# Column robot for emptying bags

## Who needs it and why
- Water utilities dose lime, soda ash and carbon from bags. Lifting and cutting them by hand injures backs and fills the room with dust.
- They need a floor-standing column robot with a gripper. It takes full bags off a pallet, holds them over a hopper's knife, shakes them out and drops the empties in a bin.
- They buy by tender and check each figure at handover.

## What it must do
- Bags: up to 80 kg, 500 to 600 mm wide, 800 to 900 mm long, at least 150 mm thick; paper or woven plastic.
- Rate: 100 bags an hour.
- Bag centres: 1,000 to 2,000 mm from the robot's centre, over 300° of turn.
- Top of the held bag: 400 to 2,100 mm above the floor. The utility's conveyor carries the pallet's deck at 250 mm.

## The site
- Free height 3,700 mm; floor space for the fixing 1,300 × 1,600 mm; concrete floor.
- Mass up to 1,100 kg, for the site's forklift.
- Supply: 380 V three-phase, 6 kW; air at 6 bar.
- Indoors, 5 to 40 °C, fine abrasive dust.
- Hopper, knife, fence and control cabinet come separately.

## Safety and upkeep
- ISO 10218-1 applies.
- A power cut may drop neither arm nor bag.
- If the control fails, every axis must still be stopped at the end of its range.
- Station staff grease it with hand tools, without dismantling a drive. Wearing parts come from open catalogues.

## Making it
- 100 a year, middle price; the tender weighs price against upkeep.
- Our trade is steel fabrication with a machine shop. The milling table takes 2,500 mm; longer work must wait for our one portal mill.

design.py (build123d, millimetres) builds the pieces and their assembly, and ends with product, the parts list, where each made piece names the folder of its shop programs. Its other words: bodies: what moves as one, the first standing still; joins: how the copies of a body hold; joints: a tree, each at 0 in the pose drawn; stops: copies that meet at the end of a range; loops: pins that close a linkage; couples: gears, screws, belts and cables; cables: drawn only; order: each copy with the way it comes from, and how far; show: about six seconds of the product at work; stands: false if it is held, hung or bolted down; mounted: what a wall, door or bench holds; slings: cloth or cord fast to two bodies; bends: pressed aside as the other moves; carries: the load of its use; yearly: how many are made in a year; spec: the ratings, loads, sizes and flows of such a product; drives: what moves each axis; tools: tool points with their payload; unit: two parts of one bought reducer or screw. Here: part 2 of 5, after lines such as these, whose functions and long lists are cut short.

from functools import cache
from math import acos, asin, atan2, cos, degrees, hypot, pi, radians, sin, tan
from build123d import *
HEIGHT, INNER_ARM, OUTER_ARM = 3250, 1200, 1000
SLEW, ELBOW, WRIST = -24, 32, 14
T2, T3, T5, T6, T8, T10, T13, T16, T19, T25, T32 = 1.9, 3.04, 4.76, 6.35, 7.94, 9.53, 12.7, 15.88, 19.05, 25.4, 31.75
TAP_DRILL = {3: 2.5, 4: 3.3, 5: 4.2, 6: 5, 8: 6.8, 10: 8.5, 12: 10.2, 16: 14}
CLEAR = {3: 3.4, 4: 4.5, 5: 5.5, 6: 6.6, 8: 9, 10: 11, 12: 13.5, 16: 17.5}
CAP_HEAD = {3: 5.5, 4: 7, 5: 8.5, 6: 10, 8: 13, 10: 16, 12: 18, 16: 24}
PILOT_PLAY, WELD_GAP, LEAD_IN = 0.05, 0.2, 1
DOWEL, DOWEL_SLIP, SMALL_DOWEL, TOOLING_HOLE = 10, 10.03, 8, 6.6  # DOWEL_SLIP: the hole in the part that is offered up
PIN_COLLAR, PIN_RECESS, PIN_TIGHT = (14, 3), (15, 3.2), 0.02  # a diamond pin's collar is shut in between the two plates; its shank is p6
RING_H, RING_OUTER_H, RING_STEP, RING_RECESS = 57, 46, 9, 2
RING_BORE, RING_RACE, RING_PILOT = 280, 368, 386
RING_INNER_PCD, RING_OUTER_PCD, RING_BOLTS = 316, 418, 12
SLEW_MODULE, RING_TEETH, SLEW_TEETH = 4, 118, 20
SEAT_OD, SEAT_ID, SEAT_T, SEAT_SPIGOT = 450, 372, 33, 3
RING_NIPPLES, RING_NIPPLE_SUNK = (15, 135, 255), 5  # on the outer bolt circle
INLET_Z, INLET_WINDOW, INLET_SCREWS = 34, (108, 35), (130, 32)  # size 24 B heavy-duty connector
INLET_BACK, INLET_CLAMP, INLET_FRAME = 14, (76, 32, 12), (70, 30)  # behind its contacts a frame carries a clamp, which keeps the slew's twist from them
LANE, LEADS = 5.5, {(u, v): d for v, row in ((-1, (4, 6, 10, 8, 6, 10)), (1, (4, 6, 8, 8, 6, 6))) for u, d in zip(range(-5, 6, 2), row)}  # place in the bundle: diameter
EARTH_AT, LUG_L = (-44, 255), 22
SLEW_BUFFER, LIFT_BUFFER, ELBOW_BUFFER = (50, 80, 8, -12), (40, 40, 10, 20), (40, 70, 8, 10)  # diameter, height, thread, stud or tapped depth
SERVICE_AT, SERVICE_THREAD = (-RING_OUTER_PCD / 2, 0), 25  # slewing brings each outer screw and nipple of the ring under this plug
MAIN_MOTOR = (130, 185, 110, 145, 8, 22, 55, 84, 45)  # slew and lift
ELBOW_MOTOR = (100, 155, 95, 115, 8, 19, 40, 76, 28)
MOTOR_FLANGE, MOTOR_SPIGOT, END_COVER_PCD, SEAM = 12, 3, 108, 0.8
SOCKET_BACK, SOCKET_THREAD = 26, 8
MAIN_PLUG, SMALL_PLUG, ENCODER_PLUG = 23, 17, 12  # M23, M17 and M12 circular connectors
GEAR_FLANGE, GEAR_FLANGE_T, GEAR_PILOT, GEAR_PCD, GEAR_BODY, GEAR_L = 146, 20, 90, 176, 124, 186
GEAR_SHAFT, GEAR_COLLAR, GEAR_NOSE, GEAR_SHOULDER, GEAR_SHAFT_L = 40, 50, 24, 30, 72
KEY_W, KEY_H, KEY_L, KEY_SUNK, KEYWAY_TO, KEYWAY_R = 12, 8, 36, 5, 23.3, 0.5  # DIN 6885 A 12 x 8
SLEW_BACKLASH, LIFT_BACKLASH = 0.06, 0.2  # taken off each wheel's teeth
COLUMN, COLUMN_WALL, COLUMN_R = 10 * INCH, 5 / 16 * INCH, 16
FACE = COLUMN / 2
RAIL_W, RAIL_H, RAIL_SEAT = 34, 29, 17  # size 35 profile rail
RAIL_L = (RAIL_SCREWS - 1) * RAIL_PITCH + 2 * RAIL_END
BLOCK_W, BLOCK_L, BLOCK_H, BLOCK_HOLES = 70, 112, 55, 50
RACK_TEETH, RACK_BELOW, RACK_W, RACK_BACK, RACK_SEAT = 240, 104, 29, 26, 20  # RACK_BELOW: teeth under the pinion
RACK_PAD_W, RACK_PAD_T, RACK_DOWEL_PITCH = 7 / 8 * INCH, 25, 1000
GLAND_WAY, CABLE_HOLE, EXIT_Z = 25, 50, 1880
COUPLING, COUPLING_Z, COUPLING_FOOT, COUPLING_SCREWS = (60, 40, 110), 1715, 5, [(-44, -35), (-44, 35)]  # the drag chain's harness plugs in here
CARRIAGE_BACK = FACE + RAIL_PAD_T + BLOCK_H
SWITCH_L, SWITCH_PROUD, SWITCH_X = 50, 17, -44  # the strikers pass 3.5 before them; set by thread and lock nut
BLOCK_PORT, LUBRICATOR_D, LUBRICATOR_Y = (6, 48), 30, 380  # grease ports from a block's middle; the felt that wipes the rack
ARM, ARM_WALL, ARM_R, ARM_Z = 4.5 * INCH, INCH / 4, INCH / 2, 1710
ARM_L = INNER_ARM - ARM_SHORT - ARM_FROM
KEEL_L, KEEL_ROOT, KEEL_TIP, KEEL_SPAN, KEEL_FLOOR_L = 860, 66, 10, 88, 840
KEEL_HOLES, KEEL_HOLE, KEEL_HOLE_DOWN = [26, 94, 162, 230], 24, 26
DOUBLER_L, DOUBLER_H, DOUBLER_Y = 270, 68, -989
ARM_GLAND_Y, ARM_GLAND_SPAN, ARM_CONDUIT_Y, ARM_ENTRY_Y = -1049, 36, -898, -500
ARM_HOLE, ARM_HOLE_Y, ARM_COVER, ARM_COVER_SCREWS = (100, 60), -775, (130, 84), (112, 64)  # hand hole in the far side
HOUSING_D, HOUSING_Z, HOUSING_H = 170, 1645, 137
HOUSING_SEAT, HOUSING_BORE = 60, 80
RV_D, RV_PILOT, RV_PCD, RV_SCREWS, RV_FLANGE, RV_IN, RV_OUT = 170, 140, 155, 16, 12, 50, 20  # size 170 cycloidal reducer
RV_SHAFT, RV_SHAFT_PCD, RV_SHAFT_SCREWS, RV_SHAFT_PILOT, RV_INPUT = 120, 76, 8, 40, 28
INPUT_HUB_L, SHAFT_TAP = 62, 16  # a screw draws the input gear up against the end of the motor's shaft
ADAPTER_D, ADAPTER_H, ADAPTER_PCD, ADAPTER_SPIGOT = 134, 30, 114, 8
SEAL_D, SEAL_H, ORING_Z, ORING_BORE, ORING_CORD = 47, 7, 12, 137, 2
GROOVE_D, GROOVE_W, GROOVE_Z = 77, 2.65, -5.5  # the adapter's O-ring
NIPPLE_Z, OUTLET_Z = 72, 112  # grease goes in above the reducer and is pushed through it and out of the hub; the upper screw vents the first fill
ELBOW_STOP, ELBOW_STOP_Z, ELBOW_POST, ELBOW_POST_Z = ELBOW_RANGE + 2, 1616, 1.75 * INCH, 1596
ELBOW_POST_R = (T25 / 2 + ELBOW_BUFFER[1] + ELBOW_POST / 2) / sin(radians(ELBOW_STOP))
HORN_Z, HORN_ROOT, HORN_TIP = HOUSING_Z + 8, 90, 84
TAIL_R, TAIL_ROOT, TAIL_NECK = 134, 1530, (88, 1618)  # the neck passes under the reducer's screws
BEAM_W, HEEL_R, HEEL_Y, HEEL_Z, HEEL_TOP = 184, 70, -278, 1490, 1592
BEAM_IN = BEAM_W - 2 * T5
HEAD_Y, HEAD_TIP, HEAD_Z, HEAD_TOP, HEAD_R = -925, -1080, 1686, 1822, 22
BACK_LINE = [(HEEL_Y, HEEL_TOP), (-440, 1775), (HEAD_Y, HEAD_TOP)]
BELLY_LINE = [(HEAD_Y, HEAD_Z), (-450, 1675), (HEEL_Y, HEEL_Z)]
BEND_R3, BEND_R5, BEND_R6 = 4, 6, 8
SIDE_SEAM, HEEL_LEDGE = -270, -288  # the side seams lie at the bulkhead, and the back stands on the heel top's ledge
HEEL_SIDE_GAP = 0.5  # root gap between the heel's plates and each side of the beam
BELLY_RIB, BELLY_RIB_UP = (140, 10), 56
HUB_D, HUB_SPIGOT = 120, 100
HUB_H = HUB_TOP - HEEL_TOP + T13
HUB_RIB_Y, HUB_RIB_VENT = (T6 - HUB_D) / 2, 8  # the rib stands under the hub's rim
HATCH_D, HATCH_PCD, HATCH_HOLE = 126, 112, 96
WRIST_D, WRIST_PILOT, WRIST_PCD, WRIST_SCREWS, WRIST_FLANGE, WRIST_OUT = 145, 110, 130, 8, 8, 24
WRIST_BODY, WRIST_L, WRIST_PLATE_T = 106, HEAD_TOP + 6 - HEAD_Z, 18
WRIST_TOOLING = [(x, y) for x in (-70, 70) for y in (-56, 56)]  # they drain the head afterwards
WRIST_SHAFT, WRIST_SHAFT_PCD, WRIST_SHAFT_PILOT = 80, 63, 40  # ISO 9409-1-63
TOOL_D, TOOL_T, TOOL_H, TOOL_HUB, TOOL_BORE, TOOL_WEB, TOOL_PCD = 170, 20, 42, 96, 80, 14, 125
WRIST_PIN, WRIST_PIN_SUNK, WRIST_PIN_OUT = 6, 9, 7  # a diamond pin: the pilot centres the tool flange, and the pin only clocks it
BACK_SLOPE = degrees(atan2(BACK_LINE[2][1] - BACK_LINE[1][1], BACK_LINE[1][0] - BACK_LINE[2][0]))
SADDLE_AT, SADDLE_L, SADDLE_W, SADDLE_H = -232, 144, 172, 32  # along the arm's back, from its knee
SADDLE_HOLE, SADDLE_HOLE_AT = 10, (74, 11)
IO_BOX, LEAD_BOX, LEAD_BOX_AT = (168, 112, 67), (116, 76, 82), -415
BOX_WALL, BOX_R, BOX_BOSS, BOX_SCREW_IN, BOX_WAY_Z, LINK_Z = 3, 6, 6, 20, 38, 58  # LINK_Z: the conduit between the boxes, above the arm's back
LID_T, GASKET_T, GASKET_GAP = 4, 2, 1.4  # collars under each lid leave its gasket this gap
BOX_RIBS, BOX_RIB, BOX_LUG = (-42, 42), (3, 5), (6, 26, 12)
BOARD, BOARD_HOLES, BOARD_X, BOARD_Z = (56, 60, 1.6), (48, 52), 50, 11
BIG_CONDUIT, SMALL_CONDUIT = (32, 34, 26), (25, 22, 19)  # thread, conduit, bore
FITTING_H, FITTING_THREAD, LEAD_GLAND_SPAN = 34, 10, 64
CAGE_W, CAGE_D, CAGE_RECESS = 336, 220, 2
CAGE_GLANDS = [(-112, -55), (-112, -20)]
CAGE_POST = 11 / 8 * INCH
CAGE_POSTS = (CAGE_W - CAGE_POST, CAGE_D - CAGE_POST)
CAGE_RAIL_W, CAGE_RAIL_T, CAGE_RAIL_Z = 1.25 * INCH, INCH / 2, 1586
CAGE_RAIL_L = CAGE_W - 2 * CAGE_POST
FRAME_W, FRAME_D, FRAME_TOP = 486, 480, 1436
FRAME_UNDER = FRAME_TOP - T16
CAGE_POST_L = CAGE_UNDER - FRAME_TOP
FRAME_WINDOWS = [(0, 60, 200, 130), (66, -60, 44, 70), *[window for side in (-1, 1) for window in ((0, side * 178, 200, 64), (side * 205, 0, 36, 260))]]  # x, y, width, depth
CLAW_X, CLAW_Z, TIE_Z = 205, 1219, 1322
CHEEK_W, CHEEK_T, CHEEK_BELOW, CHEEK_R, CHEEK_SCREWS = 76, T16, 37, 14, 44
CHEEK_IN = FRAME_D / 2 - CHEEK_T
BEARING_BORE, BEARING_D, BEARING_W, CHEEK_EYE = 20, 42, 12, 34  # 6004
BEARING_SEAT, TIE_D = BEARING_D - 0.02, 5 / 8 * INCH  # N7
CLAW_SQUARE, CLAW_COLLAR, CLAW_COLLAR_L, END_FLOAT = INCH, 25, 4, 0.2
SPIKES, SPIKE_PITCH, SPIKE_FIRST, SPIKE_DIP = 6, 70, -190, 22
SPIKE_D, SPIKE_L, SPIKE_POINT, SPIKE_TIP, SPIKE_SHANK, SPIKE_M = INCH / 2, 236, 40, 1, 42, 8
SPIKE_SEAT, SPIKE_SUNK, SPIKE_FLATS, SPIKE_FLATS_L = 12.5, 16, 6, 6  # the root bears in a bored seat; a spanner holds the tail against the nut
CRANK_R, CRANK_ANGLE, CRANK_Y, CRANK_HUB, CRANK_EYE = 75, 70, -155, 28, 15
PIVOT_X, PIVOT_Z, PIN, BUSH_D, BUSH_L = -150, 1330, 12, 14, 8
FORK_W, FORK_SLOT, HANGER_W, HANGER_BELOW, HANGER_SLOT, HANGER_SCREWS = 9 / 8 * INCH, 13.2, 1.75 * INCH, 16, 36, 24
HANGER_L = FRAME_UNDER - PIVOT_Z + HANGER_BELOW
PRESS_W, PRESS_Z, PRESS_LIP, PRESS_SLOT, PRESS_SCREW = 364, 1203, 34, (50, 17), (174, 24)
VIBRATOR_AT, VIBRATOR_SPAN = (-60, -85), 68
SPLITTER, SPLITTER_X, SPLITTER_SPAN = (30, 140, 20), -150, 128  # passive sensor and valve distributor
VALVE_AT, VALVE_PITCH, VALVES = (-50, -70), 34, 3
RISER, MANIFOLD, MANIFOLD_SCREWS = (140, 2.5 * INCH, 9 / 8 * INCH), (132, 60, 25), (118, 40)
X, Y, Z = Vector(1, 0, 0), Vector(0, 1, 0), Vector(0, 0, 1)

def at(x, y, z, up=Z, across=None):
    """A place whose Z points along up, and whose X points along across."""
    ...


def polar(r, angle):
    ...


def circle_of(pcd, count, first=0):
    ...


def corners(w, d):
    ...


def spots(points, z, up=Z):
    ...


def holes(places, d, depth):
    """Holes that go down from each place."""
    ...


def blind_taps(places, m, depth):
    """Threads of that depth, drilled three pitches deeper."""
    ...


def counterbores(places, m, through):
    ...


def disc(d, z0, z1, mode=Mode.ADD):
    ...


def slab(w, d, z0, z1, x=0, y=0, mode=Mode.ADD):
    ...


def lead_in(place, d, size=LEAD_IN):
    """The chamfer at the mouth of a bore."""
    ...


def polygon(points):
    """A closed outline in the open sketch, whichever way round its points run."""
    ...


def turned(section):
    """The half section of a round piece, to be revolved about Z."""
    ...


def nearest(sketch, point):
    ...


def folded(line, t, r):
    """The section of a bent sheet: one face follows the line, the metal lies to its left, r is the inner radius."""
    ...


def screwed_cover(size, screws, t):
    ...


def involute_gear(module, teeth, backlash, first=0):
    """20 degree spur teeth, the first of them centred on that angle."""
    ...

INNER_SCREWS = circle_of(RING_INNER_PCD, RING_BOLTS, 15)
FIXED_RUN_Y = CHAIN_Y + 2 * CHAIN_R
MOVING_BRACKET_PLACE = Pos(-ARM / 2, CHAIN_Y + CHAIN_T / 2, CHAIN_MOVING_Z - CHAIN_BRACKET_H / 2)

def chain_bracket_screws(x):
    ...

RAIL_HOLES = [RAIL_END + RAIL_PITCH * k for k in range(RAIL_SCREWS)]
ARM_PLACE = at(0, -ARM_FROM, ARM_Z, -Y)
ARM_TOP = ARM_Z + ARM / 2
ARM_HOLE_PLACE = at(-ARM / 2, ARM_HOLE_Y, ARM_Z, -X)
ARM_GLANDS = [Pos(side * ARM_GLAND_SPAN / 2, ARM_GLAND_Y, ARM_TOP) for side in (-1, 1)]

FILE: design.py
def make_arm_tube():
    """It runs along Z from the flange, with its top toward +Y."""
    with BuildPart() as tube:
        with BuildSketch():
            RectangleRounded(ARM, ARM, ARM_R)
            offset(amount=-ARM_WALL, mode=Mode.SUBTRACT)
        extrude(amount=ARM_L)
        with Locations(ARM_PLACE.inverse()):
            holes([Pos(0, -INNER_ARM, ARM_TOP)], HOUSING_D + WELD_GAP, ARM)  # coped to the elbow housing
            holes(ARM_GLANDS, 16, ARM_WALL)
            holes([Pos(0, ARM_CONDUIT_Y, ARM_TOP)], BIG_CONDUIT[0], ARM_WALL)
            holes([at(-ARM / 2, ARM_ENTRY_Y, ARM_Z, -X)], CABLE_HOLE, ARM_WALL)
            holes([MOVING_BRACKET_PLACE * p for p in chain_bracket_screws(0)], 6, ARM_WALL)
            holes([ARM_HOLE_PLACE * p for p in spots(corners(*ARM_COVER_SCREWS), 0)], 5, ARM_WALL)
        with BuildSketch(ARM_PLACE.inverse() * ARM_HOLE_PLACE):
            SlotOverall(*ARM_HOLE)
        extrude(amount=-ARM_WALL, mode=Mode.SUBTRACT)
    return tube.part


def make_arm_cover():
    return screwed_cover(ARM_COVER, corners(*ARM_COVER_SCREWS), T3)


def make_keel():
    with BuildPart() as keel:
        with BuildSketch():
            polygon([(0, 0), (KEEL_L, 0), (KEEL_L, -KEEL_TIP), (0, -KEEL_ROOT)])
        extrude(amount=T8)
        holes(spots([(x, -KEEL_HOLE_DOWN) for x in KEEL_HOLES], T8), KEEL_HOLE, T8)
    return keel.part


def make_keel_floor():
    with BuildPart() as floor:
        slab(KEEL_SPAN - 2 * T8, KEEL_FLOOR_L, 0, T5, y=-KEEL_FLOOR_L / 2)
    return floor.part


def make_doubler():
    with BuildPart() as doubler:
        with BuildSketch():
            RectangleRounded(DOUBLER_L, DOUBLER_H, 4)
        extrude(amount=T6)
    return doubler.part


ELBOW_HOUSING = [(RV_PILOT / 2, 0, 1), (HOUSING_D / 2, 0, 1), (HOUSING_D / 2, HOUSING_H, 3), (HOUSING_BORE / 2, HOUSING_H, 1),
                 (HOUSING_BORE / 2, HOUSING_SEAT, 1), (RV_PILOT / 2, HOUSING_SEAT)]


def make_elbow_housing():
    with BuildPart() as housing:
        revolve(turned(ELBOW_HOUSING), Axis.Z)
        blind_taps(spots(circle_of(RV_PCD, RV_SCREWS), 0, -Z), 6, 15)
        blind_taps(spots(circle_of(ADAPTER_PCD, 4), HOUSING_H), 6, 15)
        ways = [at(-HOUSING_D / 2, 0, z, -X) for z in (NIPPLE_Z, OUTLET_Z)]
        holes(ways, 8, 13)
        holes(ways, TAP_DRILL[8], HOUSING_D / 2)
    return housing.part


def make_stop_horn():
    half = [(HORN_ROOT / 2, 0), (HORN_TIP / 2, -ELBOW_POST_R), (8, 8 - ELBOW_POST_R - HORN_TIP / 2)]
    with BuildPart() as horn:
        with BuildSketch():
            polygon(half + [(-x, y) for x, y in half[::-1]])
            Circle(HOUSING_D / 2 + WELD_GAP, mode=Mode.SUBTRACT)
        extrude(amount=T25)
    return horn.part


ELBOW_BUFFER_SEATS = [Rot(0, 0, a) * at(ELBOW_POST / 2, 0, ELBOW_STOP_Z - ELBOW_POST_Z, X) for a in (0, 90)]


def make_horn_post():
    with BuildPart() as post:
        slab(ELBOW_POST, ELBOW_POST, 0, HORN_Z - ELBOW_POST_Z)
        blind_taps(ELBOW_BUFFER_SEATS, ELBOW_BUFFER[2], ELBOW_BUFFER[3] + 3)
    return post.part


MOTOR_ADAPTER = [(SEAL_D / 2, -ADAPTER_SPIGOT, 0.5), ((HOUSING_BORE - PILOT_PLAY) / 2, -ADAPTER_SPIGOT, 1), ((HOUSING_BORE - PILOT_PLAY) / 2, 0),
                 (ADAPTER_D / 2, 0, 1), (ADAPTER_D / 2, ADAPTER_H, 1), (ELBOW_MOTOR[2] / 2, ADAPTER_H, 0.5), (ELBOW_MOTOR[2] / 2, ADAPTER_H - 4),
                 (20, ADAPTER_H - 4, 0.5), (20, SEAL_H - ADAPTER_SPIGOT), (SEAL_D / 2, SEAL_H - ADAPTER_SPIGOT)]


def make_motor_adapter():
    with BuildPart() as adapter:
        revolve(turned(MOTOR_ADAPTER), Axis.Z)
        with BuildSketch(Plane.XZ), Locations((GROOVE_D / 2, GROOVE_Z)):
            Rectangle(ORING_CORD, GROOVE_W, align=Align.MIN)
        revolve(axis=Axis.Z, mode=Mode.SUBTRACT)
        counterbores(spots(circle_of(ADAPTER_PCD, 4), ADAPTER_H), 6, ADAPTER_H)
        blind_taps(spots(circle_of(ELBOW_MOTOR[3], 4, 45), ADAPTER_H), 8, 16)
    return adapter.part


# ================================================================ outer arm
ELBOW_HUB = [(0, 0), (HUB_SPIGOT / 2 - WELD_GAP, 0, 1), (HUB_SPIGOT / 2 - WELD_GAP, T13), (HUB_D / 2, T13, 0.5), (HUB_D / 2, HUB_H, 1),
             ((RV_SHAFT_PILOT - PILOT_PLAY) / 2, HUB_H), ((RV_SHAFT_PILOT - PILOT_PLAY) / 2, HUB_H + 5, 1), (0, HUB_H + 5)]
HUB_DOWEL = polar(RV_SHAFT_PCD / 2 + 8, 180 / RV_SHAFT_SCREWS)


def make_elbow_hub():
    with BuildPart() as hub:
        revolve(turned(ELBOW_HUB), Axis.Z)
        holes(spots(circle_of(RV_SHAFT_PCD, RV_SHAFT_SCREWS), HUB_H), CLEAR[10], HUB_H)
        holes(spots([HUB_DOWEL], HUB_H), 6, 10)
        holes([at(0, 0, 0, -Z)], 8, 13)  # grease outlet
        holes([at(0, 0, 0, -Z)], TAP_DRILL[8], HUB_H + 5)
    return hub.part


# The box is closed through its neck: back, belly and sides are each welded right through to the heel, and a bulkhead and a rib take the thrust
BACK_RISE, BELLY_RISE = (atan2(knee[1] - z, HEEL_Y - knee[0]) for knee, z in ((BACK_LINE[1], HEEL_TOP), (BELLY_LINE[1], HEEL_Z)))
FLOOR_END = HEEL_Y + T5 * tan(BELLY_RISE / 2)  # floor and belly meet at their inner edges, in a V for the weld
HEEL_FROM = SIDE_SEAM + 2 * WELD_GAP
HEEL_TAPER = atan2(BEAM_W / 2, -HEEL_FROM) - asin(HEEL_R / hypot(BEAM_W / 2, HEEL_FROM))
HEEL_WRAP = [(BEAM_W / 2, HEEL_FROM), (0, HEEL_R / sin(HEEL_TAPER)), (-BEAM_W / 2, HEEL_FROM)], T5, HEEL_R - T5


def make_heel_wrap():
    with BuildPart() as wrap:
        extrude(folded(*HEEL_WRAP), HEEL_TOP - HEEL_Z)
    return wrap.part


def heel_outline(bore, end):
    """What fits inside the heel's wrap and runs on between the beam's sides."""
    r, half = HEEL_R - T5 - WELD_GAP, BEAM_IN / 2 - HEEL_SIDE_GAP
    apex = r / sin(HEEL_TAPER)
    widest = apex - half / tan(HEEL_TAPER)
    with BuildSketch() as outline:
        polygon([(half, end), (half, widest), (0, apex), (-half, widest), (-half, end)])
        fillet(nearest(outline, (0, apex)), r)
        Circle(bore / 2, mode=Mode.SUBTRACT)
    return outline.sketch


def make_heel_top():
    with BuildPart() as plate:
        extrude(heel_outline(HUB_SPIGOT, HEEL_LEDGE), T13)
    return plate.part


def make_heel_floor():
    with BuildPart() as plate:
        extrude(heel_outline(HATCH_HOLE, FLOOR_END), T5)
        holes(spots(circle_of(HATCH_PCD, 4, 45), T5), 4, T5)
    return plate.part


def make_bulkhead():
    with BuildPart() as bulkhead:
        with BuildSketch():
            Rectangle(BEAM_IN, HEEL_TOP - T13 - HEEL_Z - T5, align=(Align.CENTER, Align.MIN))
        extrude(amount=T6)
    return bulkhead.part


def make_hub_rib():  # takes the hub's moment from the heel top into the wrap; it is welded right through
    half, height = (HEEL_R - T5) / cos(HEEL_TAPER) - HUB_RIB_Y * tan(HEEL_TAPER) - WELD_GAP / 2, HEEL_TOP - T13 - HEEL_Z - T5
    with BuildPart() as rib:
        slab(2 * half, height, 0, T6, y=height / 2)
        holes([Pos(0, height / 2, T6)], HUB_RIB_VENT, T6)
    return rib.part


def make_heel_lug():
    top, rim = ELBOW_STOP_Z + ELBOW_BUFFER[0] / 2, HEEL_R + WELD_GAP
    with BuildPart() as lug:
        with BuildSketch():
            polygon(lowered([(HUB_D / 2, HEEL_TOP), (rim, HEEL_TOP), (rim, TAIL_ROOT), (rim + 10, TAIL_ROOT), (TAIL_R, HEEL_TOP), (TAIL_R, top),
                             (TAIL_NECK[0] + 4, top), TAIL_NECK, (HUB_D / 2, TAIL_NECK[1])]))
        extrude(amount=T25)
    return lug.part


def make_hatch():
    with BuildPart() as hatch:
        disc(HATCH_D, 0, T2)
        holes(spots(circle_of(HATCH_PCD, 4, 45), T2), CLEAR[4], T2)
    return hatch.part


def lowered(line):
    """A line of the arm's side view, measured up from the heel's underside."""
    return [(y, z - HEEL_Z) for y, z in line]


def make_beam_side():
    with BuildPart() as side:
        with BuildSketch() as outline:
            polygon(lowered([(SIDE_SEAM, HEEL_TOP), *BACK_LINE, *BELLY_LINE, (SIDE_SEAM, HEEL_Z)]))
            fillet([nearest(outline, knee) for knee in lowered([BACK_LINE[1], BELLY_LINE[1]])], BEND_R5)
        extrude(amount=T5)
    return side.part


def up_slope(z, rise, distance):
    """The point so far up the back or the belly from the heel."""
    return HEEL_Y - distance * cos(rise), z + distance * sin(rise)


def knee_centre(line, r):
    a, knee, b = (Vector(0, *p) for p in line)
    u, v = (a - knee).normalized(), (b - knee).normalized()
    return knee + (u + v) * (r / u.cross(v).length)


BEAM_BACK = lowered([up_slope(HEEL_TOP, BACK_RISE, T5 / tan(BACK_RISE)), *BACK_LINE[1:]]), T5, BEND_R5  # its end leaves a V on the heel top
BEAM_BELLY = lowered([*BELLY_LINE[:2], up_slope(HEEL_Z, BELLY_RISE, FLOOR_END - HEEL_Y)]), T5, BEND_R5
KNEE_SPAN = knee_centre(BACK_LINE, BEND_R5 + T5) - knee_centre(BELLY_LINE, BEND_R5)
KNEE_RIB_PLACE = at(*knee_centre(BELLY_LINE, BEND_R5), X.cross(KNEE_SPAN).normalized()) * Pos(0, BEND_R5 + T5, -T5 / 2)
BELLY_RIB_PLACE = Pos(0, *up_slope(HEEL_Z, BELLY_RISE, BELLY_RIB_UP)) * Rot(180 - degrees(BELLY_RISE), 0, 0)
BEAM_PLACE = at(-BEAM_IN / 2, 0, HEEL_Z, X)
ON_BACK = Pos(0, *BACK_LINE[1]) * Rot(-BACK_SLOPE, 0, 0)
IO_BOX_PLACE, LEAD_BOX_PLACE = ON_BACK * Pos(0, SADDLE_AT, SADDLE_H), ON_BACK * Pos(0, LEAD_BOX_AT, 0)


def box_feet(size):
    return corners(size[0] - 2 * BOX_SCREW_IN, size[1] - BOX_SCREW_IN)


def box_bosses(size):
    return corners(size[0] - 2 * BOX_BOSS, size[1] - 2 * BOX_BOSS)


def make_beam_back():
    with BuildPart() as back:
        extrude(folded(*BEAM_BACK), BEAM_IN)
        with Locations(BEAM_PLACE.inverse() * LEAD_BOX_PLACE):
            holes(spots(box_feet(LEAD_BOX), 1), 4, T5 + 2)
    return back.part


def make_beam_belly():
    with BuildPart() as belly:
        extrude(folded(*BEAM_BELLY), BEAM_IN)
    return belly.part


def make_knee_rib():
    with BuildPart() as rib:
        with BuildSketch():
            Rectangle(BEAM_IN, KNEE_SPAN.length - T5 - 3 * WELD_GAP, align=(Align.CENTER, Align.MIN))
        extrude(amount=T5)
    return rib.part


def make_belly_rib():
    with BuildPart() as rib:
        with BuildSketch():
            RectangleRounded(*BELLY_RIB, 3)
        extrude(amount=T5)
    return rib.part


HEAD_BACK, HEAD_FRONT = HEAD_Y + OUTER_ARM, HEAD_TIP + OUTER_ARM  # from the wrist's axis
HEAD_WRAP = [(-BEAM_W / 2, HEAD_BACK), (-BEAM_W / 2, HEAD_FRONT), (BEAM_W / 2, HEAD_FRONT), (BEAM_W / 2, HEAD_BACK)], T5, HEAD_R


def make_head_wrap():
    with BuildPart() as wrap:
        extrude(folded(*HEAD_WRAP), HEAD_TOP - HEAD_Z)
    return wrap.part


def head_outline(bore, short=0):
    """What fits inside the head's wrap, and ends so far short of the beam."""
    front, back = HEAD_FRONT + T5, HEAD_BACK - short
    with BuildSketch() as outline:
        with Locations((0, front)):
            Rectangle(BEAM_IN, back - front, align=(Align.CENTER, Align.MIN))
        fillet(outline.vertices().group_by(Axis.Y)[0], HEAD_R + 1)
        Circle(bore / 2, mode=Mode.SUBTRACT)
    return outline.sketch


def make_head_top():
    with BuildPart() as top:
        extrude(head_outline(WRIST_BODY + 2, 0.5), T5)
    return top.part


def make_wrist_plate():
    with BuildPart() as plate:
        extrude(head_outline(WRIST_PILOT), WRIST_PLATE_T)
        lead_in(at(0, 0, 0, -Z), WRIST_PILOT)
        holes(spots(circle_of(WRIST_PCD, WRIST_SCREWS, 22.5), WRIST_PLATE_T), 6, WRIST_PLATE_T)
        holes(spots(WRIST_TOOLING, WRIST_PLATE_T), TOOLING_HOLE, WRIST_PLATE_T)
    return plate.part


SADDLE = [(SADDLE_L / 2, 0), (SADDLE_L / 2, SADDLE_H), (-SADDLE_L / 2, SADDLE_H), (-SADDLE_L / 2, 0)], T5, BEND_R5


def make_saddle():
    with BuildPart() as saddle:
        extrude(folded(*SADDLE), SADDLE_W)
        holes([at(y, SADDLE_H, SADDLE_W / 2 + x, Y) for x, y in box_feet(IO_BOX)], 4, T5)
        holes([at(-SADDLE_L / 2, SADDLE_HOLE_AT[1], SADDLE_W / 2 + side * SADDLE_HOLE_AT[0], -X) for side in (-1, 1)], SADDLE_HOLE, T5)
    return saddle.part


def box_room(size):
    w, d, _ = size
    with BuildSketch() as room:
        Rectangle(w - 2 * BOX_WALL, d - 2 * BOX_WALL)
        with Locations(*corners(w, d)):
            RectangleRounded(22, 22, 5, mode=Mode.SUBTRACT)
    return room.sketch


def box_shell(size):
    """The open box of the part in hand, with a boss in each corner for the lid's screws."""
    w, d, h = size
    with BuildSketch() as outside:
        RectangleRounded(w, d, BOX_R)
    extrude(outside.sketch, h)
    extrude(Pos(0, 0, BOX_WALL) * box_room(size), h, mode=Mode.SUBTRACT)
    holes(spots(box_bosses(size), h), 2.3, 10)
    holes(spots(box_feet(size), BOX_WALL), CLEAR[4], BOX_WALL)


IO_WAYS = [at(0, IO_BOX[1] / 2, BOX_WAY_Z, Y), at(0, -IO_BOX[1] / 2, LINK_Z - SADDLE_H, -Y)]
LEAD_WAY = at(0, LEAD_BOX[1] / 2, LINK_Z, Y)
BOARD_SCREWS = [(BOARD_X + x, y) for x, y in corners(*BOARD_HOLES)]
LEAD_GLANDS = [(side * LEAD_GLAND_SPAN / 2, -16) for side in (-1, 1)]
LEAD_CONDUIT = (0, 0)


def make_io_box():
    with BuildPart() as box:
        box_shell(IO_BOX)
        for x in (-IO_BOX[0] / 2, IO_BOX[0] / 2):
            for y in BOX_RIBS:
                slab(*BOX_RIB, 0, IO_BOX[2], x, y)
            slab(*BOX_LUG[:2], IO_BOX[2] - BOX_LUG[2], IO_BOX[2], x)
        holes(IO_WAYS, BIG_CONDUIT[0] + 0.6, BOX_WALL)
        with Locations(*BOARD_SCREWS):
            disc(7, BOX_WALL, BOARD_Z)
        holes(spots(BOARD_SCREWS, BOARD_Z), 2.3, 9)
    return box.part


def make_lead_box():
    with BuildPart() as box:
        box_shell(LEAD_BOX)
        holes([LEAD_WAY], BIG_CONDUIT[0] + 0.6, BOX_WALL)
    return box.part


def box_gasket(size):
    with BuildPart() as gasket:
        with BuildSketch():
            RectangleRounded(*size[:2], BOX_R)
            add(box_room(size), mode=Mode.SUBTRACT)
        extrude(amount=GASKET_T)
        holes(spots(box_bosses(size), GASKET_T), 6, GASKET_T)
    return gasket.part


def make_io_gasket():
    return box_gasket(IO_BOX)


def make_lead_gasket():
    return box_gasket(LEAD_BOX)


def box_lid(size):
    with BuildPart() as lid:
        with BuildSketch():
            RectangleRounded(*size[:2], BOX_R)
        extrude(amount=LID_T)
        fillet(lid.edges().group_by(Axis.Z)[-1], 1.5)
        with Locations(*box_bosses(size)):
            disc(5.6, -GASKET_GAP, 0)
        holes(spots(box_bosses(size), LID_T), CLEAR[3], LID_T + GASKET_GAP)
    return lid.part


def make_io_lid():
    return box_lid(IO_BOX)


def make_lead_lid():
    with BuildPart() as lid:
        add(box_lid(LEAD_BOX))
        holes(spots([LEAD_CONDUIT], LID_T), SMALL_CONDUIT[0] + 0.6, LID_T)
        holes(spots(LEAD_GLANDS, LID_T), 16.6, LID_T)
    return lid.part


def make_valve_board():
    with BuildPart() as board:
        slab(*BOARD[:2], 0, BOARD[2])
        holes(spots(corners(*BOARD_HOLES), BOARD[2]), 3.2, BOARD[2])
    return board.part


TOOL_FLANGE = [(TOOL_BORE / 2, 0, 1), ((TOOL_D - 2 * PILOT_PLAY) / 2, 0, 0.5), ((TOOL_D - 2 * PILOT_PLAY) / 2, TOOL_T, 1), (TOOL_HUB / 2, TOOL_T),
               (TOOL_HUB / 2, TOOL_H, 1), ((WRIST_SHAFT_PILOT - PILOT_PLAY) / 2, TOOL_H), ((WRIST_SHAFT_PILOT - PILOT_PLAY) / 2, TOOL_H + 5, 1),
               (14, TOOL_H + 5, 0.5), (14, TOOL_H - TOOL_WEB, 0.5), (TOOL_BORE / 2, TOOL_H - TOOL_WEB)]
WRIST_DOWEL, *WRIST_SHAFT_SCREWS = circle_of(WRIST_SHAFT_PCD, 8)
TOOL_DOWEL, TOOL_SCREWS = (TOOL_PCD / 2, 0), circle_of(TOOL_PCD, 6, 30)


def make_tool_flange():
    with BuildPart() as flange:
        revolve(turned(TOOL_FLANGE), Axis.Z)
        holes(spots(WRIST_SHAFT_SCREWS, TOOL_H), CLEAR[6], TOOL_WEB)
        holes(spots([WRIST_DOWEL], TOOL_H), WRIST_PIN, WRIST_PIN_SUNK + 0.5)  # blind, so that the pin is shut in
        holes(spots(TOOL_SCREWS, TOOL_T), 10, TOOL_T)
        holes(spots([TOOL_DOWEL], TOOL_T), DOWEL, TOOL_T)
    return flange.part


# ================================================================ gripper
def make_cage_plate():
    with BuildPart() as plate:
        with BuildSketch():
            RectangleRounded(CAGE_W, CAGE_D, 2)
        extrude(amount=T19)
        disc(TOOL_D, T19 - CAGE_RECESS, T19, Mode.SUBTRACT)  # pilot for the tool flange
        lead_in(Pos(0, 0, T19), TOOL_D, 0.5)
        disc(TOOL_BORE, 0, T19, Mode.SUBTRACT)
        holes(spots(TOOL_SCREWS, T19), CLEAR[10], T19)
        holes(spots([TOOL_DOWEL], T19), DOWEL, T19)
        counterbores(spots(corners(*CAGE_POSTS), T19), 8, T19)
        holes(spots(CAGE_GLANDS, T19), 16, T19)
    return plate.part


def make_cage_post():
    with BuildPart() as post:
        slab(CAGE_POST, CAGE_POST, 0, CAGE_POST_L)
        blind_taps([Pos(0, 0, CAGE_POST_L), at(0, 0, 0, -Z)], 8, 17)
        holes([at(CAGE_POST / 2, side * 10, CAGE_RAIL_Z - FRAME_TOP, X) for side in (-1, 1)], CLEAR[5], CAGE_POST)
    return post.part


def make_cage_rail():
    with BuildPart() as rail:
        slab(CAGE_RAIL_W, CAGE_RAIL_T, 0, CAGE_RAIL_L)
        blind_taps([place for side in (-1, 1) for place in (Pos(side * 10, 0, CAGE_RAIL_L), at(side * 10, 0, 0, -Z))], 5, 12)
    return rail.part


CHEEK_TOP_SCREWS = [(x + side * CHEEK_SCREWS / 2, y) for x, y in corners(2 * CLAW_X, FRAME_D - CHEEK_T) for side in (-1, 1)]
HANGER_TOP_SCREWS = [(way * (PIVOT_X + side * HANGER_SCREWS / 2), way * CRANK_Y) for way in (1, -1) for side in (-1, 1)]
MANIFOLD_SPOTS = [(VALVE_AT[0] + x, VALVE_AT[1] + y) for x, y in corners(*MANIFOLD_SCREWS)]
SPLITTER_SPOTS = [(SPLITTER_X, side * SPLITTER_SPAN / 2) for side in (-1, 1)]


def make_frame_plate():
    with BuildPart() as plate:
        with BuildSketch():
            RectangleRounded(FRAME_W, FRAME_D, 2)
            for x, y, w, d in FRAME_WINDOWS:
                with Locations((x, y)):
                    RectangleRounded(w, d, 15, mode=Mode.SUBTRACT)
        extrude(amount=T16)
        holes(spots(CHEEK_TOP_SCREWS + HANGER_TOP_SCREWS + corners(*CAGE_POSTS), T16), CLEAR[8], T16)
        holes(spots(MANIFOLD_SPOTS, T16), 5, T16)
        holes(spots(SPLITTER_SPOTS, T16), 4, T16)
    return plate.part


def make_cheek():
    """The claw shaft's axis is its origin; its inner face is the upper one."""
    top = FRAME_UNDER - CLAW_Z
    with BuildPart() as cheek:
        with BuildSketch() as outline:
            with Locations((0, top)):
                Rectangle(CHEEK_W, top + CHEEK_BELOW, align=(Align.CENTER, Align.MAX))
            fillet(outline.vertices().group_by(Axis.Y)[0], CHEEK_R)
        extrude(amount=CHEEK_T)
        disc(CHEEK_EYE, 0, CHEEK_T, Mode.SUBTRACT)
        holes([Pos(0, 0, CHEEK_T)], BEARING_SEAT, BEARING_W)
        lead_in(Pos(0, 0, CHEEK_T), BEARING_D, 0.5)
        holes([Pos(0, TIE_Z - CLAW_Z, CHEEK_T)], CLEAR[8], CHEEK_T)
        blind_taps([Pos(side * (CLAW_X - PRESS_SCREW[0]), PRESS_Z + PRESS_SCREW[1] - CLAW_Z, CHEEK_T) for side in (-1, 1)], 6, 11)
        blind_taps([at(side * CHEEK_SCREWS / 2, top, CHEEK_T / 2, Y) for side in (-1, 1)], 8, 17)
    return cheek.part


def make_tie_rod():
    with BuildPart() as rod:
        disc(TIE_D, 0, 2 * CHEEK_IN)
        blind_taps([Pos(0, 0, 2 * CHEEK_IN), at(0, 0, 0, -Z)], 8, 17)
    return rod.part


SPIKE_ROW = [SPIKE_FIRST + SPIKE_PITCH * k for k in range(SPIKES)]
SQUARE_END, JOURNAL_END = CHEEK_IN - CLAW_COLLAR_L, CHEEK_IN + BEARING_W + 2
JOURNAL_R = (BEARING_BORE + 0.01) / 2  # k5
JOURNAL = [(CLAW_COLLAR / 2, SQUARE_END), (CLAW_COLLAR / 2, CHEEK_IN - END_FLOAT / 2), (JOURNAL_R, CHEEK_IN - END_FLOAT / 2), (JOURNAL_R, JOURNAL_END, 1), (0, JOURNAL_END), (0, SQUARE_END)]


def make_claw_shaft():
    """It lies along Z about its middle; the spikes point along +X."""
    with BuildPart() as shaft:
        revolve(turned(JOURNAL), Axis.Z)
        mirror(about=Plane.XY)
        slab(CLAW_SQUARE, CLAW_SQUARE, -SQUARE_END, SQUARE_END)
        seats = [at(CLAW_SQUARE / 2, 0, z, X) for z in SPIKE_ROW]
        holes(seats, SPIKE_M + 0.2, CLAW_SQUARE)
        holes(seats, SPIKE_SEAT, SPIKE_SUNK)
    return shaft.part


def make_crank():
    """Its square hole lines up with the shaft."""
    eye = polar(CRANK_R, 180 + SPIKE_DIP - CRANK_ANGLE)
    along, flank = 180 + SPIKE_DIP - CRANK_ANGLE, degrees(acos((CRANK_HUB - CRANK_EYE) / CRANK_R))
    with BuildPart() as crank:
        with BuildSketch():
            with BuildLine():
                hub = ThreePointArc(*[polar(CRANK_HUB, along + a) for a in (flank, 180, -flank)])
                tip = ThreePointArc(*[Vector(eye) + Vector(polar(CRANK_EYE, along + a)) for a in (-flank, 0, flank)])
                Line(hub @ 1, tip @ 0)
                Line(tip @ 1, hub @ 0)
            make_face()
            Rectangle(CLAW_SQUARE + 2 * WELD_GAP, CLAW_SQUARE + 2 * WELD_GAP, mode=Mode.SUBTRACT)
        extrude(amount=T10, dir=Z)
        holes(spots([eye], T10), BUSH_D, T10)
    return crank.part


SPIKE_ROOT = (SPIKE_SEAT - 0.05) / 2
SPIKE = [(0, -SPIKE_SHANK), (SPIKE_M / 2, -SPIKE_SHANK, 0.8), (SPIKE_M / 2, -SPIKE_SUNK), (SPIKE_ROOT, -SPIKE_SUNK, 0.3), (SPIKE_ROOT, 1), (SPIKE_D / 2, 3),
         (SPIKE_D / 2, SPIKE_L - SPIKE_POINT), (SPIKE_TIP / 2, SPIKE_L), (0, SPIKE_L)]
SPIKE_THREAD = 21


def make_spike():
    with BuildPart() as spike:
        revolve(turned(SPIKE), Axis.Z)
        for side in (-1, 1):
            slab(SPIKE_M, SPIKE_M, -SPIKE_SHANK, SPIKE_FLATS_L - SPIKE_SHANK, y=side * (SPIKE_FLATS + SPIKE_M) / 2, mode=Mode.SUBTRACT)
    return spike.part


def make_hanger():
    """The cylinder's pivot is its origin."""
    with BuildPart() as hanger:
        slab(HANGER_W, FORK_W, -HANGER_BELOW, HANGER_L - HANGER_BELOW)
        slab(HANGER_W, FORK_SLOT, -HANGER_BELOW, HANGER_SLOT - HANGER_BELOW, mode=Mode.SUBTRACT)
        holes([at(0, FORK_W / 2, 0, Y)], PIN, FORK_W)
        blind_taps([Pos(side * HANGER_SCREWS / 2, 0, HANGER_L - HANGER_BELOW) for side in (-1, 1)], 8, 17)
    return hanger.part

PIN_R, PIN_HEAD, PIN_GROOVE_Z, PIN_L = (PIN - 0.05) / 2, (17, 3), 29, 33
CLIP_GROOVE, CLIP_GROOVE_W = 9, 1.3  # for DIN 6799 size 9
CLEVIS_PIN = [(0, -PIN_HEAD[1]), (PIN_HEAD[0] / 2, -PIN_HEAD[1]), (PIN_HEAD[0] / 2, 0, 0.3), (PIN_R, 0), (PIN_R, PIN_L, 1), (0, PIN_L)]


def make_clevis_pin():
    with BuildPart() as pin:
        revolve(turned(CLEVIS_PIN), Axis.Z)
        disc(PIN, PIN_GROOVE_Z, PIN_GROOVE_Z + CLIP_GROOVE_W, Mode.SUBTRACT)
        disc(CLIP_GROOVE, PIN_GROOVE_Z, PIN_GROOVE_Z + CLIP_GROOVE_W)
    return pin.part


PRESSURE_PLATE = [(-CHEEK_IN, PRESS_LIP), (-CHEEK_IN, 0), (CHEEK_IN, 0), (CHEEK_IN, PRESS_LIP)], T3, BEND_R3


def make_pressure_plate():
    """It lies on the bag while the spikes swing up into its slots."""
    with BuildPart() as plate:
        extrude(folded(*PRESSURE_PLATE), PRESS_W / 2, both=True)
        with BuildSketch(Plane.XZ), Locations(*[(side * x, side * PRESS_W / 2) for side in (-1, 1) for x in (*SPIKE_ROW, CRANK_Y)]):
            SlotOverall(2 * PRESS_SLOT[0], PRESS_SLOT[1], rotation=90)
        extrude(amount=-T3, mode=Mode.SUBTRACT)
        holes([at(side * CHEEK_IN, PRESS_SCREW[1], end * PRESS_SCREW[0], X * side) for side in (-1, 1) for end in (-1, 1)], CLEAR[6], T3)
        holes([at(VIBRATOR_AT[1], T3, VIBRATOR_AT[0] + side * VIBRATOR_SPAN / 2, Y) for side in (-1, 1)], CLEAR[6], T3)
    return plate.part


def make_plate_rib():
    with BuildPart() as rib:
        with BuildSketch() as outline:
            Rectangle(2 * (CHEEK_IN - T3 - WELD_GAP), PRESS_LIP - T3, align=(Align.CENTER, Align.MIN))
            chamfer(outline.vertices().group_by(Axis.Y)[0], BEND_R3)
        extrude(amount=T5)
    return rib.part


def make_valve_riser():
    with BuildPart() as riser:
        slab(*RISER[:2], 0, RISER[2])
        holes(spots(corners(*MANIFOLD_SCREWS), RISER[2]), CLEAR[5], RISER[2])
    return riser.part


# ================================================================ standard parts
KEY_SIZE = {3: 2.5, 4: 3, 5: 4, 6: 5, 8: 6, 10: 8, 12: 10, 16: 14}
BUTTON_HEAD = {4: (7.6, 2.2, 2.5), 5: (9.5, 2.75, 3), 6: (10.5, 3.3, 4)}


def hexagon(flats, z0, z1, mode=Mode.ADD):
    with BuildSketch(Plane.XY.offset(z0)) as section:
        RegularPolygon(flats / 2, 6, major_radius=False)
    extrude(section.sketch, z1 - z0, mode=mode)


@cache
def cap_screw(m, length):
    with BuildPart() as screw:
        revolve(turned([(0, -length), (m / 2, -length, 0.5), (m / 2, 0), (CAP_HEAD[m] / 2, 0), (CAP_HEAD[m] / 2, m, m / 10), (0, m)]), Axis.Z)
        hexagon(KEY_SIZE[m], 0.45 * m, m, Mode.SUBTRACT)
    return screw.part


@cache
def button_screw(m, length):
    d, h, key = BUTTON_HEAD[m]
    with BuildPart() as screw:
        disc(d, 0, h)
        fillet(screw.edges().sort_by(Axis.Z)[-1], 0.8 * h)
        disc(m, -length, 0)
        hexagon(key, 0.4 * h, h, Mode.SUBTRACT)
    return screw.part


def make_pinion_screw():
    with BuildPart() as screw:
        revolve(turned([(0, -30), (5, -30, 1), (5, -6.2), (11.2, 0), (0, 0)]), Axis.Z)
        hexagon(6, -4.4, 0, Mode.SUBTRACT)
    return screw.part


@cache
def tapping_screw(length):
    with BuildPart() as screw:
        revolve(turned([(0, -length), (0.3, -length), (1.45, 2.3 - length), (1.45, 0), (2.75, 0), (2.75, 2.4, 1), (0, 2.4)]), Axis.Z)
        slab(3, 0.7, 1.1, 2.4, mode=Mode.SUBTRACT)
        slab(0.7, 3, 1.1, 2.4, mode=Mode.SUBTRACT)
    return screw.part


@cache
def nut(m, flats, h, collar=0):
    with BuildPart() as piece:
        hexagon(flats, 0, h)
        if collar:
            disc(flats - 1, h, h + collar)
        disc(m, 0, h + collar, Mode.SUBTRACT)
    return piece.part


@cache
def ring(bore, d, h):
    with BuildPart() as piece:
        disc(d, 0, h)
        disc(bore, 0, h, Mode.SUBTRACT)
    return piece.part


@cache
def stud(m, length):
    with BuildPart() as rod:
        revolve(turned([(0, -length), (m / 2, -length, 0.6), (m / 2, 0, 0.6), (0, 0)]), Axis.Z)
    return rod.part


@cache
def dowel(d, length):
    with BuildPart() as pin:
        revolve(turned([(0, 0), (d / 2, 0, d / 10), (d / 2, length, d / 10), (0, length)]), Axis.Z)
    return pin.part


def relieved_pin(d, shank, head):
    """Its head is relieved to a diamond, and bears along Y only."""
    with BuildPart() as pin:
        add(dowel(d, shank + head))
        with BuildSketch(Plane.XY.offset(shank)):
            Circle(d)
            Polygon((0.35 * d, 0), (0, 0.8 * d), (-0.35 * d, 0), (0, -0.8 * d), align=None, mode=Mode.SUBTRACT)
        extrude(amount=head, mode=Mode.SUBTRACT)
    return pin.part


def make_wrist_pin():
    with BuildPart() as pin:
        add(relieved_pin(WRIST_PIN, WRIST_PIN_SUNK, WRIST_PIN_OUT))
        disc(WRIST_PIN + PIN_TIGHT, LEAD_IN, WRIST_PIN_SUNK)
    return pin.part


def make_diamond_pin():
    with BuildPart() as pin:
        add(relieved_pin(DOWEL, 20, 20))
        shoulder = 20 - PIN_RECESS[1]
        disc(DOWEL + PIN_TIGHT, 2, shoulder)
        disc(PIN_COLLAR[0], shoulder, shoulder + PIN_COLLAR[1])
    return pin.part


@cache
def stopper(d, depth, head, h):
    with BuildPart() as piece:
        revolve(turned([(0, -depth), (d / 2, -depth, 0.5), (d / 2, 0), (head / 2, 0), (head / 2, h, h / 2), (0, h)]), Axis.Z)
    return piece.part


def make_service_plug():
    with BuildPart() as piece:
        add(stopper(SERVICE_THREAD, 10, 30, 4))
        hexagon(8, -2, 4, Mode.SUBTRACT)
    return piece.part


def make_gland():
    with BuildPart() as gland:
        revolve(turned([(0, -8), (8, -8), (8, 5.5), (10.6, 5.5), (10.6, 25, 3), (0, 25)]), Axis.Z)
        hexagon(19, 0, 3.5)
        disc(10.5, -8, 25, Mode.SUBTRACT)
    return gland.part


def conduit_fitting(thread, conduit, bore):
    with BuildPart() as fitting:
        revolve(turned([(0, -FITTING_THREAD), (thread / 2, -FITTING_THREAD), (thread / 2, 0), (conduit / 2 + 3, 0), (conduit / 2 + 3, FITTING_H, 2), (0, FITTING_H)]), Axis.Z)
        hexagon(conduit + 7, 0, 8)
        disc(bore, -FITTING_THREAD, FITTING_H, Mode.SUBTRACT)
        disc(conduit + 0.5, FITTING_H - 14, FITTING_H, Mode.SUBTRACT)
    return fitting.part


def grommet(hole, wall):
    r = hole / 2
    with BuildPart() as piece:
        revolve(turned([(r - 2, -wall - 2), (r + 2, -wall - 2), (r + 2, -wall), (r, -wall), (r, 0), (r + 3, 0), (r + 3, 2), (r - 2, 2)]), Axis.Z)
    return piece.part


def rubber_buffer(d, h, m, length):
    with BuildPart() as buffer:
        disc(d, 0, h)
        fillet(buffer.edges().sort_by(Axis.Z)[-1], 3)
        disc(m, *sorted((-length, 0)), Mode.ADD if length > 0 else Mode.SUBTRACT)
    return buffer.part


def make_limit_switch():
    with BuildPart() as switch:
        disc(12, -SWITCH_L, 0)
        disc(6, -SWITCH_L - 6, -SWITCH_L)  # the lead's sleeve
    return switch.part


def make_key():
    with BuildPart() as key:
        with BuildSketch(Plane.YZ):
            SlotOverall(KEY_L, KEY_W, rotation=90)
        extrude(amount=KEY_H)
        chamfer(key.faces().sort_by(Axis.X)[-1].edges(), KEYWAY_R)
    return key.part


def o_ring(bore):
    with BuildPart() as seal:
        Torus((bore + ORING_CORD) / 2, ORING_CORD / 2)
    return seal.part


def make_grease_nipple():
    with BuildPart() as nipple:
        revolve(turned([(0, -6), (4, -6), (4, 4), (2.4, 6), (3.2, 9), (2, 11), (0, 11)]), Axis.Z)
        hexagon(10, 0, 4)
    return nipple.part


@cache
def set_screw(length):
    with BuildPart() as screw:
        add(stud(8, length))
        hexagon(4, -3, 0, Mode.SUBTRACT)
    return screw.part


def make_lubricator():
    """A felt on a hollow stud; it stands on the carriage's back."""
    far = CARRIAGE_BACK - FACE - RACK_PAD_T
    with BuildPart() as lubricator:
        disc(8, -10, 0)
        hexagon(13, 0, far - RACK_W)
        disc(LUBRICATOR_D, far - RACK_W, far)
        disc(3, -10, far - RACK_W / 2, Mode.SUBTRACT)
    return lubricator.part


def make_clip():
    with BuildPart() as clip:
        with BuildSketch():
            Circle(9.25)
            Circle(CLIP_GROOVE / 2, mode=Mode.SUBTRACT)
            Rectangle(10, 7.6, align=(Align.MIN, Align.CENTER), mode=Mode.SUBTRACT)
        extrude(amount=1.1)
    return clip.part


def make_earth_lug():
    with BuildPart() as lug:
        disc(12, 0, 1)
        slab(6, LUG_L, 0, 1, y=LUG_L / 2)
        with Locations(at(0, LUG_L, 3.4, Y)):
            disc(6.4, -9, 0)
        disc(6.4, 0, 1, Mode.SUBTRACT)
    return lug.part


def make_inlet():
    (w, d, t), clamp_z = INLET_CLAMP, -INLET_BACK - INLET_FRAME[1]
    with BuildPart() as inlet:
        with BuildSketch():
            RectangleRounded(140, 43, 4)
        extrude(amount=4)
        with BuildSketch():
            RectangleRounded(120, 42, 5)
        extrude(amount=29)
        slab(111, 34, 12, 29, mode=Mode.SUBTRACT)
        slab(104, 33, -INLET_BACK, 0)
        slab(w, d, clamp_z - t, -INLET_BACK)
        slab(INLET_FRAME[0], d, clamp_z, -INLET_BACK, mode=Mode.SUBTRACT)
        for (u, v), lead in LEADS.items():
            holes([Pos(u * LANE, -v * LANE, clamp_z)], lead, t)
        holes(spots(corners(*INLET_SCREWS), 4), CLEAR[4], 4)
    return inlet.part


def make_coupling():
    """Both halves, latched. Its foot lies inside the column's front wall at y = 0."""
    w, d, h = COUPLING
    middle = FIXED_RUN_Y + FACE - COLUMN_WALL
    with BuildPart() as coupling:
        slab(w, d, -h / 2, h / 2, y=middle)
        slab(w + 6, d + 6, -6, 6, y=middle)
        slab(w, middle, -45, -10, y=middle / 2)
        slab(w + 24, COUPLING_FOOT, -45, 45, -12, COUPLING_FOOT / 2)
        holes([at(x, COUPLING_FOOT, z, Y) for x, z in COUPLING_SCREWS], CLEAR[5], COUPLING_FOOT)
    return coupling.part


# ================================================================ servo motors: the flange's face is z = 0, the shaft points down
END_COVER_SCREWS = spots(circle_of(END_COVER_PCD, 4, 45), MAIN_MOTOR[1])


def socket_places(motor, swivels):
    """The shoulders of the power and the encoder socket, with their sizes."""
    frame, length, *_, cap_d, cap_h = motor
    power = MAIN_PLUG if frame > 100 else SMALL_PLUG
    return [(Pos(0, -out - 0.9 * d, z) * Rot(0, swivel, 0) * Pos(0, 0, 0.7 * d), d)
            for out, z, d, swivel in zip((frame / 2, cap_d / 2 + 11), (length - SOCKET_BACK, length + cap_h / 2), (power, ENCODER_PLUG), swivels)]


def angled_socket(place, d, reach):
    with Locations(place):
        disc(d + 3, -1.4 * d, 0)
        disc(d, 0, SOCKET_THREAD)
        with Locations(at(0, 0, -0.7 * d, Y)):
            disc(d, 0, reach)


def motor_case(motor, swivels):
    frame, length, pilot, pcd, screw, shaft, *_ = motor
    with BuildPart() as case:
        with BuildSketch():
            RectangleRounded(frame, frame, frame / 12)
        extrude(amount=length)
        chamfer(case.edges().group_by(Axis.Z)[-1], 3)
        with BuildSketch(*[Plane.XY.offset(z) for z in (22, length - 55, length - 10)]):  # seams of front shield, stator, brake and end cover
            Rectangle(frame + 2, frame + 2)
            RectangleRounded(frame - 2 * SEAM, frame - 2 * SEAM, frame / 12, mode=Mode.SUBTRACT)
        extrude(amount=SEAM, mode=Mode.SUBTRACT)
        with BuildSketch(Plane.XY.offset(MOTOR_FLANGE)), PolarLocations(pcd / 2 + frame / 2, 4, 45):
            RectangleRounded(frame + CAP_HEAD[screw] + 3, frame / 4, screw)  # room for the screws
        extrude(amount=length, mode=Mode.SUBTRACT)
        disc(pilot - PILOT_PLAY, -MOTOR_SPIGOT, 0)
        holes(spots(circle_of(pcd, 4, 45), MOTOR_FLANGE), CLEAR[screw], MOTOR_FLANGE)
        if motor == MAIN_MOTOR:
            holes(END_COVER_SCREWS, 5, 11)
        place, d = socket_places(motor, swivels)[0]
        angled_socket(place, d, d)
        disc(shaft + 0.1, -MOTOR_SPIGOT, length, Mode.SUBTRACT)  # bearings
        disc(frame / 2 + 1, 22, length - 55, Mode.SUBTRACT)  # stator bore
        disc(0.7 * frame, length - 45, length - 12, Mode.SUBTRACT)  # brake room
    return case.part


def motor_rotor(motor):
    frame, length, _, _, _, shaft, out, *_ = motor
    with BuildPart() as rotor:
        disc(shaft, -out, length + 10)
        disc(frame / 2, 22.1, length - 55.1)
        disc(0.62 * frame, length - 44.8, length - 39)  # brake disc
        slab(5, 6, 3 - out, -10, x=shaft / 2)  # key
        holes([at(0, 0, -out, -Z)], 5, SHAFT_TAP)
    return rotor.part


def motor_brake(motor):
    frame, length, _, _, _, shaft, *_ = motor
    with BuildPart() as brake:
        disc(0.7 * frame, length - 38.8, length - 12)
        disc(shaft + 6, length - 39, length, Mode.SUBTRACT)
    return brake.part


def motor_encoder(motor, swivels):
    _, length, _, _, _, shaft, _, d, h = motor
    with BuildPart() as encoder:
        disc(d, length, length + h)
        fillet(encoder.edges().sort_by(Axis.Z)[-1], 4)
        disc(shaft + 1, length, length + 11, Mode.SUBTRACT)
        angled_socket(*socket_places(motor, swivels)[1], 26)
    return encoder.part


@cache
def plug(d):
    with BuildPart() as body:
        revolve(turned([(d / 2, 0), (d / 2 + 2.5, 0), (d / 2 + 2.5, 0.8 * d), (d / 2 + 1, 0.8 * d), (d / 2 + 1, 2 * d, 2), (0, 2 * d),
                        (0, SOCKET_THREAD + 1), (d / 2, SOCKET_THREAD + 1)]), Axis.Z)
    return body.part


def motor_seat(motor, z):
    """Pilot and tapped holes for a motor, in the part in hand."""
    disc(motor[2], z - MOTOR_SPIGOT - 1, z, Mode.SUBTRACT)
    holes(spots(circle_of(motor[3], 4, 45), z), motor[4], 16)


def shaft_socket(motor, z):
    """The keyed bore for a motor's shaft, in the part in hand."""
    disc(motor[5], z - motor[6], z, Mode.SUBTRACT)
    slab(5.6, 6, z - motor[6], z, x=motor[5] / 2, mode=Mode.SUBTRACT)


# ================================================================ reducers and guides
GEAR_SPLIT, CARRIER_D, CARRIER_TOP = 116, 92, 80


def make_gearbox_flange():
    with BuildPart() as flange:
        with BuildSketch():
            RectangleRounded(GEAR_FLANGE, GEAR_FLANGE, 10)
        extrude(amount=GEAR_FLANGE_T)
        disc(GEAR_PILOT - PILOT_PLAY, -GEAR_NOSE, 0)  # holds the outer bearing, close to the pinion
        disc(GEAR_COLLAR + 0.1, -GEAR_NOSE, GEAR_FLANGE_T, Mode.SUBTRACT)
        holes(spots(circle_of(GEAR_PCD, 4, 45), GEAR_FLANGE_T), CLEAR[10] + 0.5, GEAR_FLANGE_T)
    return flange.part


def make_gearbox_body():
    with BuildPart() as body:
        with BuildSketch(Plane.XY.offset(GEAR_FLANGE_T)):
            Circle(GEAR_BODY / 2 + 4)
            Rectangle(GEAR_BODY, GEAR_BODY, mode=Mode.INTERSECT)
            Circle(CARRIER_D / 2 + 0.1, mode=Mode.SUBTRACT)
        extrude(amount=GEAR_SPLIT - GEAR_FLANGE_T)
        with BuildSketch(Plane.XY.offset(CARRIER_TOP + 2)):  # seam between the two stages
            Circle(GEAR_BODY)
            Circle(GEAR_BODY / 2 - SEAM, mode=Mode.SUBTRACT)
        extrude(amount=SEAM, mode=Mode.SUBTRACT)
        disc(CARRIER_D + 2, CARRIER_TOP + 0.1, GEAR_SPLIT)
        disc(24.2, CARRIER_TOP, GEAR_SPLIT, Mode.SUBTRACT)
    return body.part


def make_gearbox_adapter():
    with BuildPart() as adapter:
        revolve(turned([(25.05, GEAR_SPLIT), (68, GEAR_SPLIT), (80, GEAR_L - 34), (80, GEAR_L), (20, GEAR_L), (20, GEAR_L - 8), (25.05, GEAR_L - 8)]), Axis.Z)
        slab(138, 138, GEAR_SPLIT, GEAR_L, mode=Mode.INTERSECT)
        motor_seat(MAIN_MOTOR, GEAR_L)
    return adapter.part


KEY_PLACE = Pos(GEAR_SHAFT / 2 - KEY_SUNK, 0, -(GEAR_SHOULDER + GEAR_SHAFT_L) / 2)


def make_gearbox_output():  # planet carrier and shaft
    key = make_key()
    with BuildPart() as output:
        revolve(turned([(0, -GEAR_SHAFT_L), (GEAR_SHAFT / 2 + 0.005, -GEAR_SHAFT_L, 1), (GEAR_SHAFT / 2 + 0.005, -GEAR_SHOULDER), (GEAR_COLLAR / 2, -GEAR_SHOULDER),
                        (GEAR_COLLAR / 2, GEAR_FLANGE_T + 0.1), (CARRIER_D / 2, GEAR_FLANGE_T + 0.1), (CARRIER_D / 2, CARRIER_TOP), (0, CARRIER_TOP)]), Axis.Z)
        add(KEY_PLACE * key, mode=Mode.SUBTRACT)
        holes([at(0, 0, -GEAR_SHAFT_L, -Z)], 10, 26)
    return output.part


def make_gearbox_input():  # sun pinion and hub
    with BuildPart() as sun:
        disc(24, CARRIER_TOP + 0.5, GEAR_SPLIT + 1)
        disc(50, GEAR_SPLIT + 0.1, GEAR_L - 8.1)
        shaft_socket(MAIN_MOTOR, GEAR_L)
    return sun.part


BALL_Z, BALL_R = (RING_STEP + RING_OUTER_H) / 2, 10
RING_NIPPLE_SEATS = spots([polar(RING_OUTER_PCD / 2, a) for a in RING_NIPPLES], RING_OUTER_H - RING_NIPPLE_SUNK)


def make_ring_gear():
    with BuildPart() as outer:
        extrude(involute_gear(SLEW_MODULE, RING_TEETH, SLEW_BACKLASH, SLEW + 180 / RING_TEETH), RING_OUTER_H, dir=Z)
        disc(RING_RACE + 2, 0, RING_OUTER_H, Mode.SUBTRACT)
        disc(RING_PILOT, 0, SEAT_SPIGOT + 1, Mode.SUBTRACT)
        with Locations((0, 0, BALL_Z)):
            Torus(RING_RACE / 2, BALL_R + 0.05, mode=Mode.SUBTRACT)
        counterbores(spots(circle_of(RING_OUTER_PCD, RING_BOLTS), RING_OUTER_H), 12, RING_OUTER_H)
        holes([p * Pos(0, 0, RING_NIPPLE_SUNK) for p in RING_NIPPLE_SEATS], 20, RING_NIPPLE_SUNK)
        blind_taps(RING_NIPPLE_SEATS, 8, 12)
        holes([Rot(0, 0, a) * at(RING_OUTER_PCD / 2, 0, BALL_Z, X) for a in RING_NIPPLES], 4, (RING_OUTER_PCD - RING_RACE) / 2)
    return outer.part


def make_inner_ring():
    with BuildPart() as inner:
        revolve(turned([(RING_BORE / 2, RING_STEP), (RING_RACE / 2 - PILOT_PLAY, RING_STEP), (RING_RACE / 2 - PILOT_PLAY, RING_H, 0.5), (RING_BORE / 2, RING_H)]), Axis.Z)
        with Locations((0, 0, BALL_Z)):
            Torus(RING_RACE / 2, BALL_R)
        holes(spots(INNER_SCREWS, RING_H), 12, 26)
    return inner.part


def rail_section(play):
    half, waist = RAIL_W / 2 + play, RAIL_W / 2 - 4 + play
    side = [(half, 0), (half, -8 - play), (waist, -12 - play), (waist, -17 + play), (half, -21 + play), (half, -RAIL_H + 3 - play), (half - 3, -RAIL_H - play)]
    with BuildSketch() as section:
        polygon(side + [(-x, y) for x, y in side[::-1]])
    return section.sketch


def make_rail():
    with BuildPart() as rail:
        extrude(rail_section(0), RAIL_L)
        holes([at(0, -RAIL_H, z, -Y) for z in RAIL_HOLES], CLEAR[8], RAIL_H)
        holes([at(0, -RAIL_H, z, -Y) for z in RAIL_HOLES], 14, RAIL_H - RAIL_SEAT)
    return rail.part


BLOCK_TAPS = [at(x, -BLOCK_H, z, -Y) for x, z in corners(BLOCK_HOLES, BLOCK_HOLES)]


def make_guide_block():
    with BuildPart() as block:
        slab(BLOCK_W, BLOCK_H - 7.5, -40, 40, y=-(BLOCK_H + 7.5) / 2)
        slab(BLOCK_W - 2, BLOCK_H - 9.5, -BLOCK_L / 2, BLOCK_L / 2, y=-(BLOCK_H + 7.5) / 2)  # end caps with wipers
        with Locations(*[at(side * BLOCK_PORT[0], -BLOCK_H, BLOCK_PORT[1], -Y) for side in (-1, 1)]):  # grease ports, sealed against the carriage
            disc(11, -2, 0)
            disc(3, -BLOCK_H, 0, Mode.SUBTRACT)
        extrude(rail_section(0.03), BLOCK_L, both=True, mode=Mode.SUBTRACT)
        holes(BLOCK_TAPS, 8, 12)
    return block.part
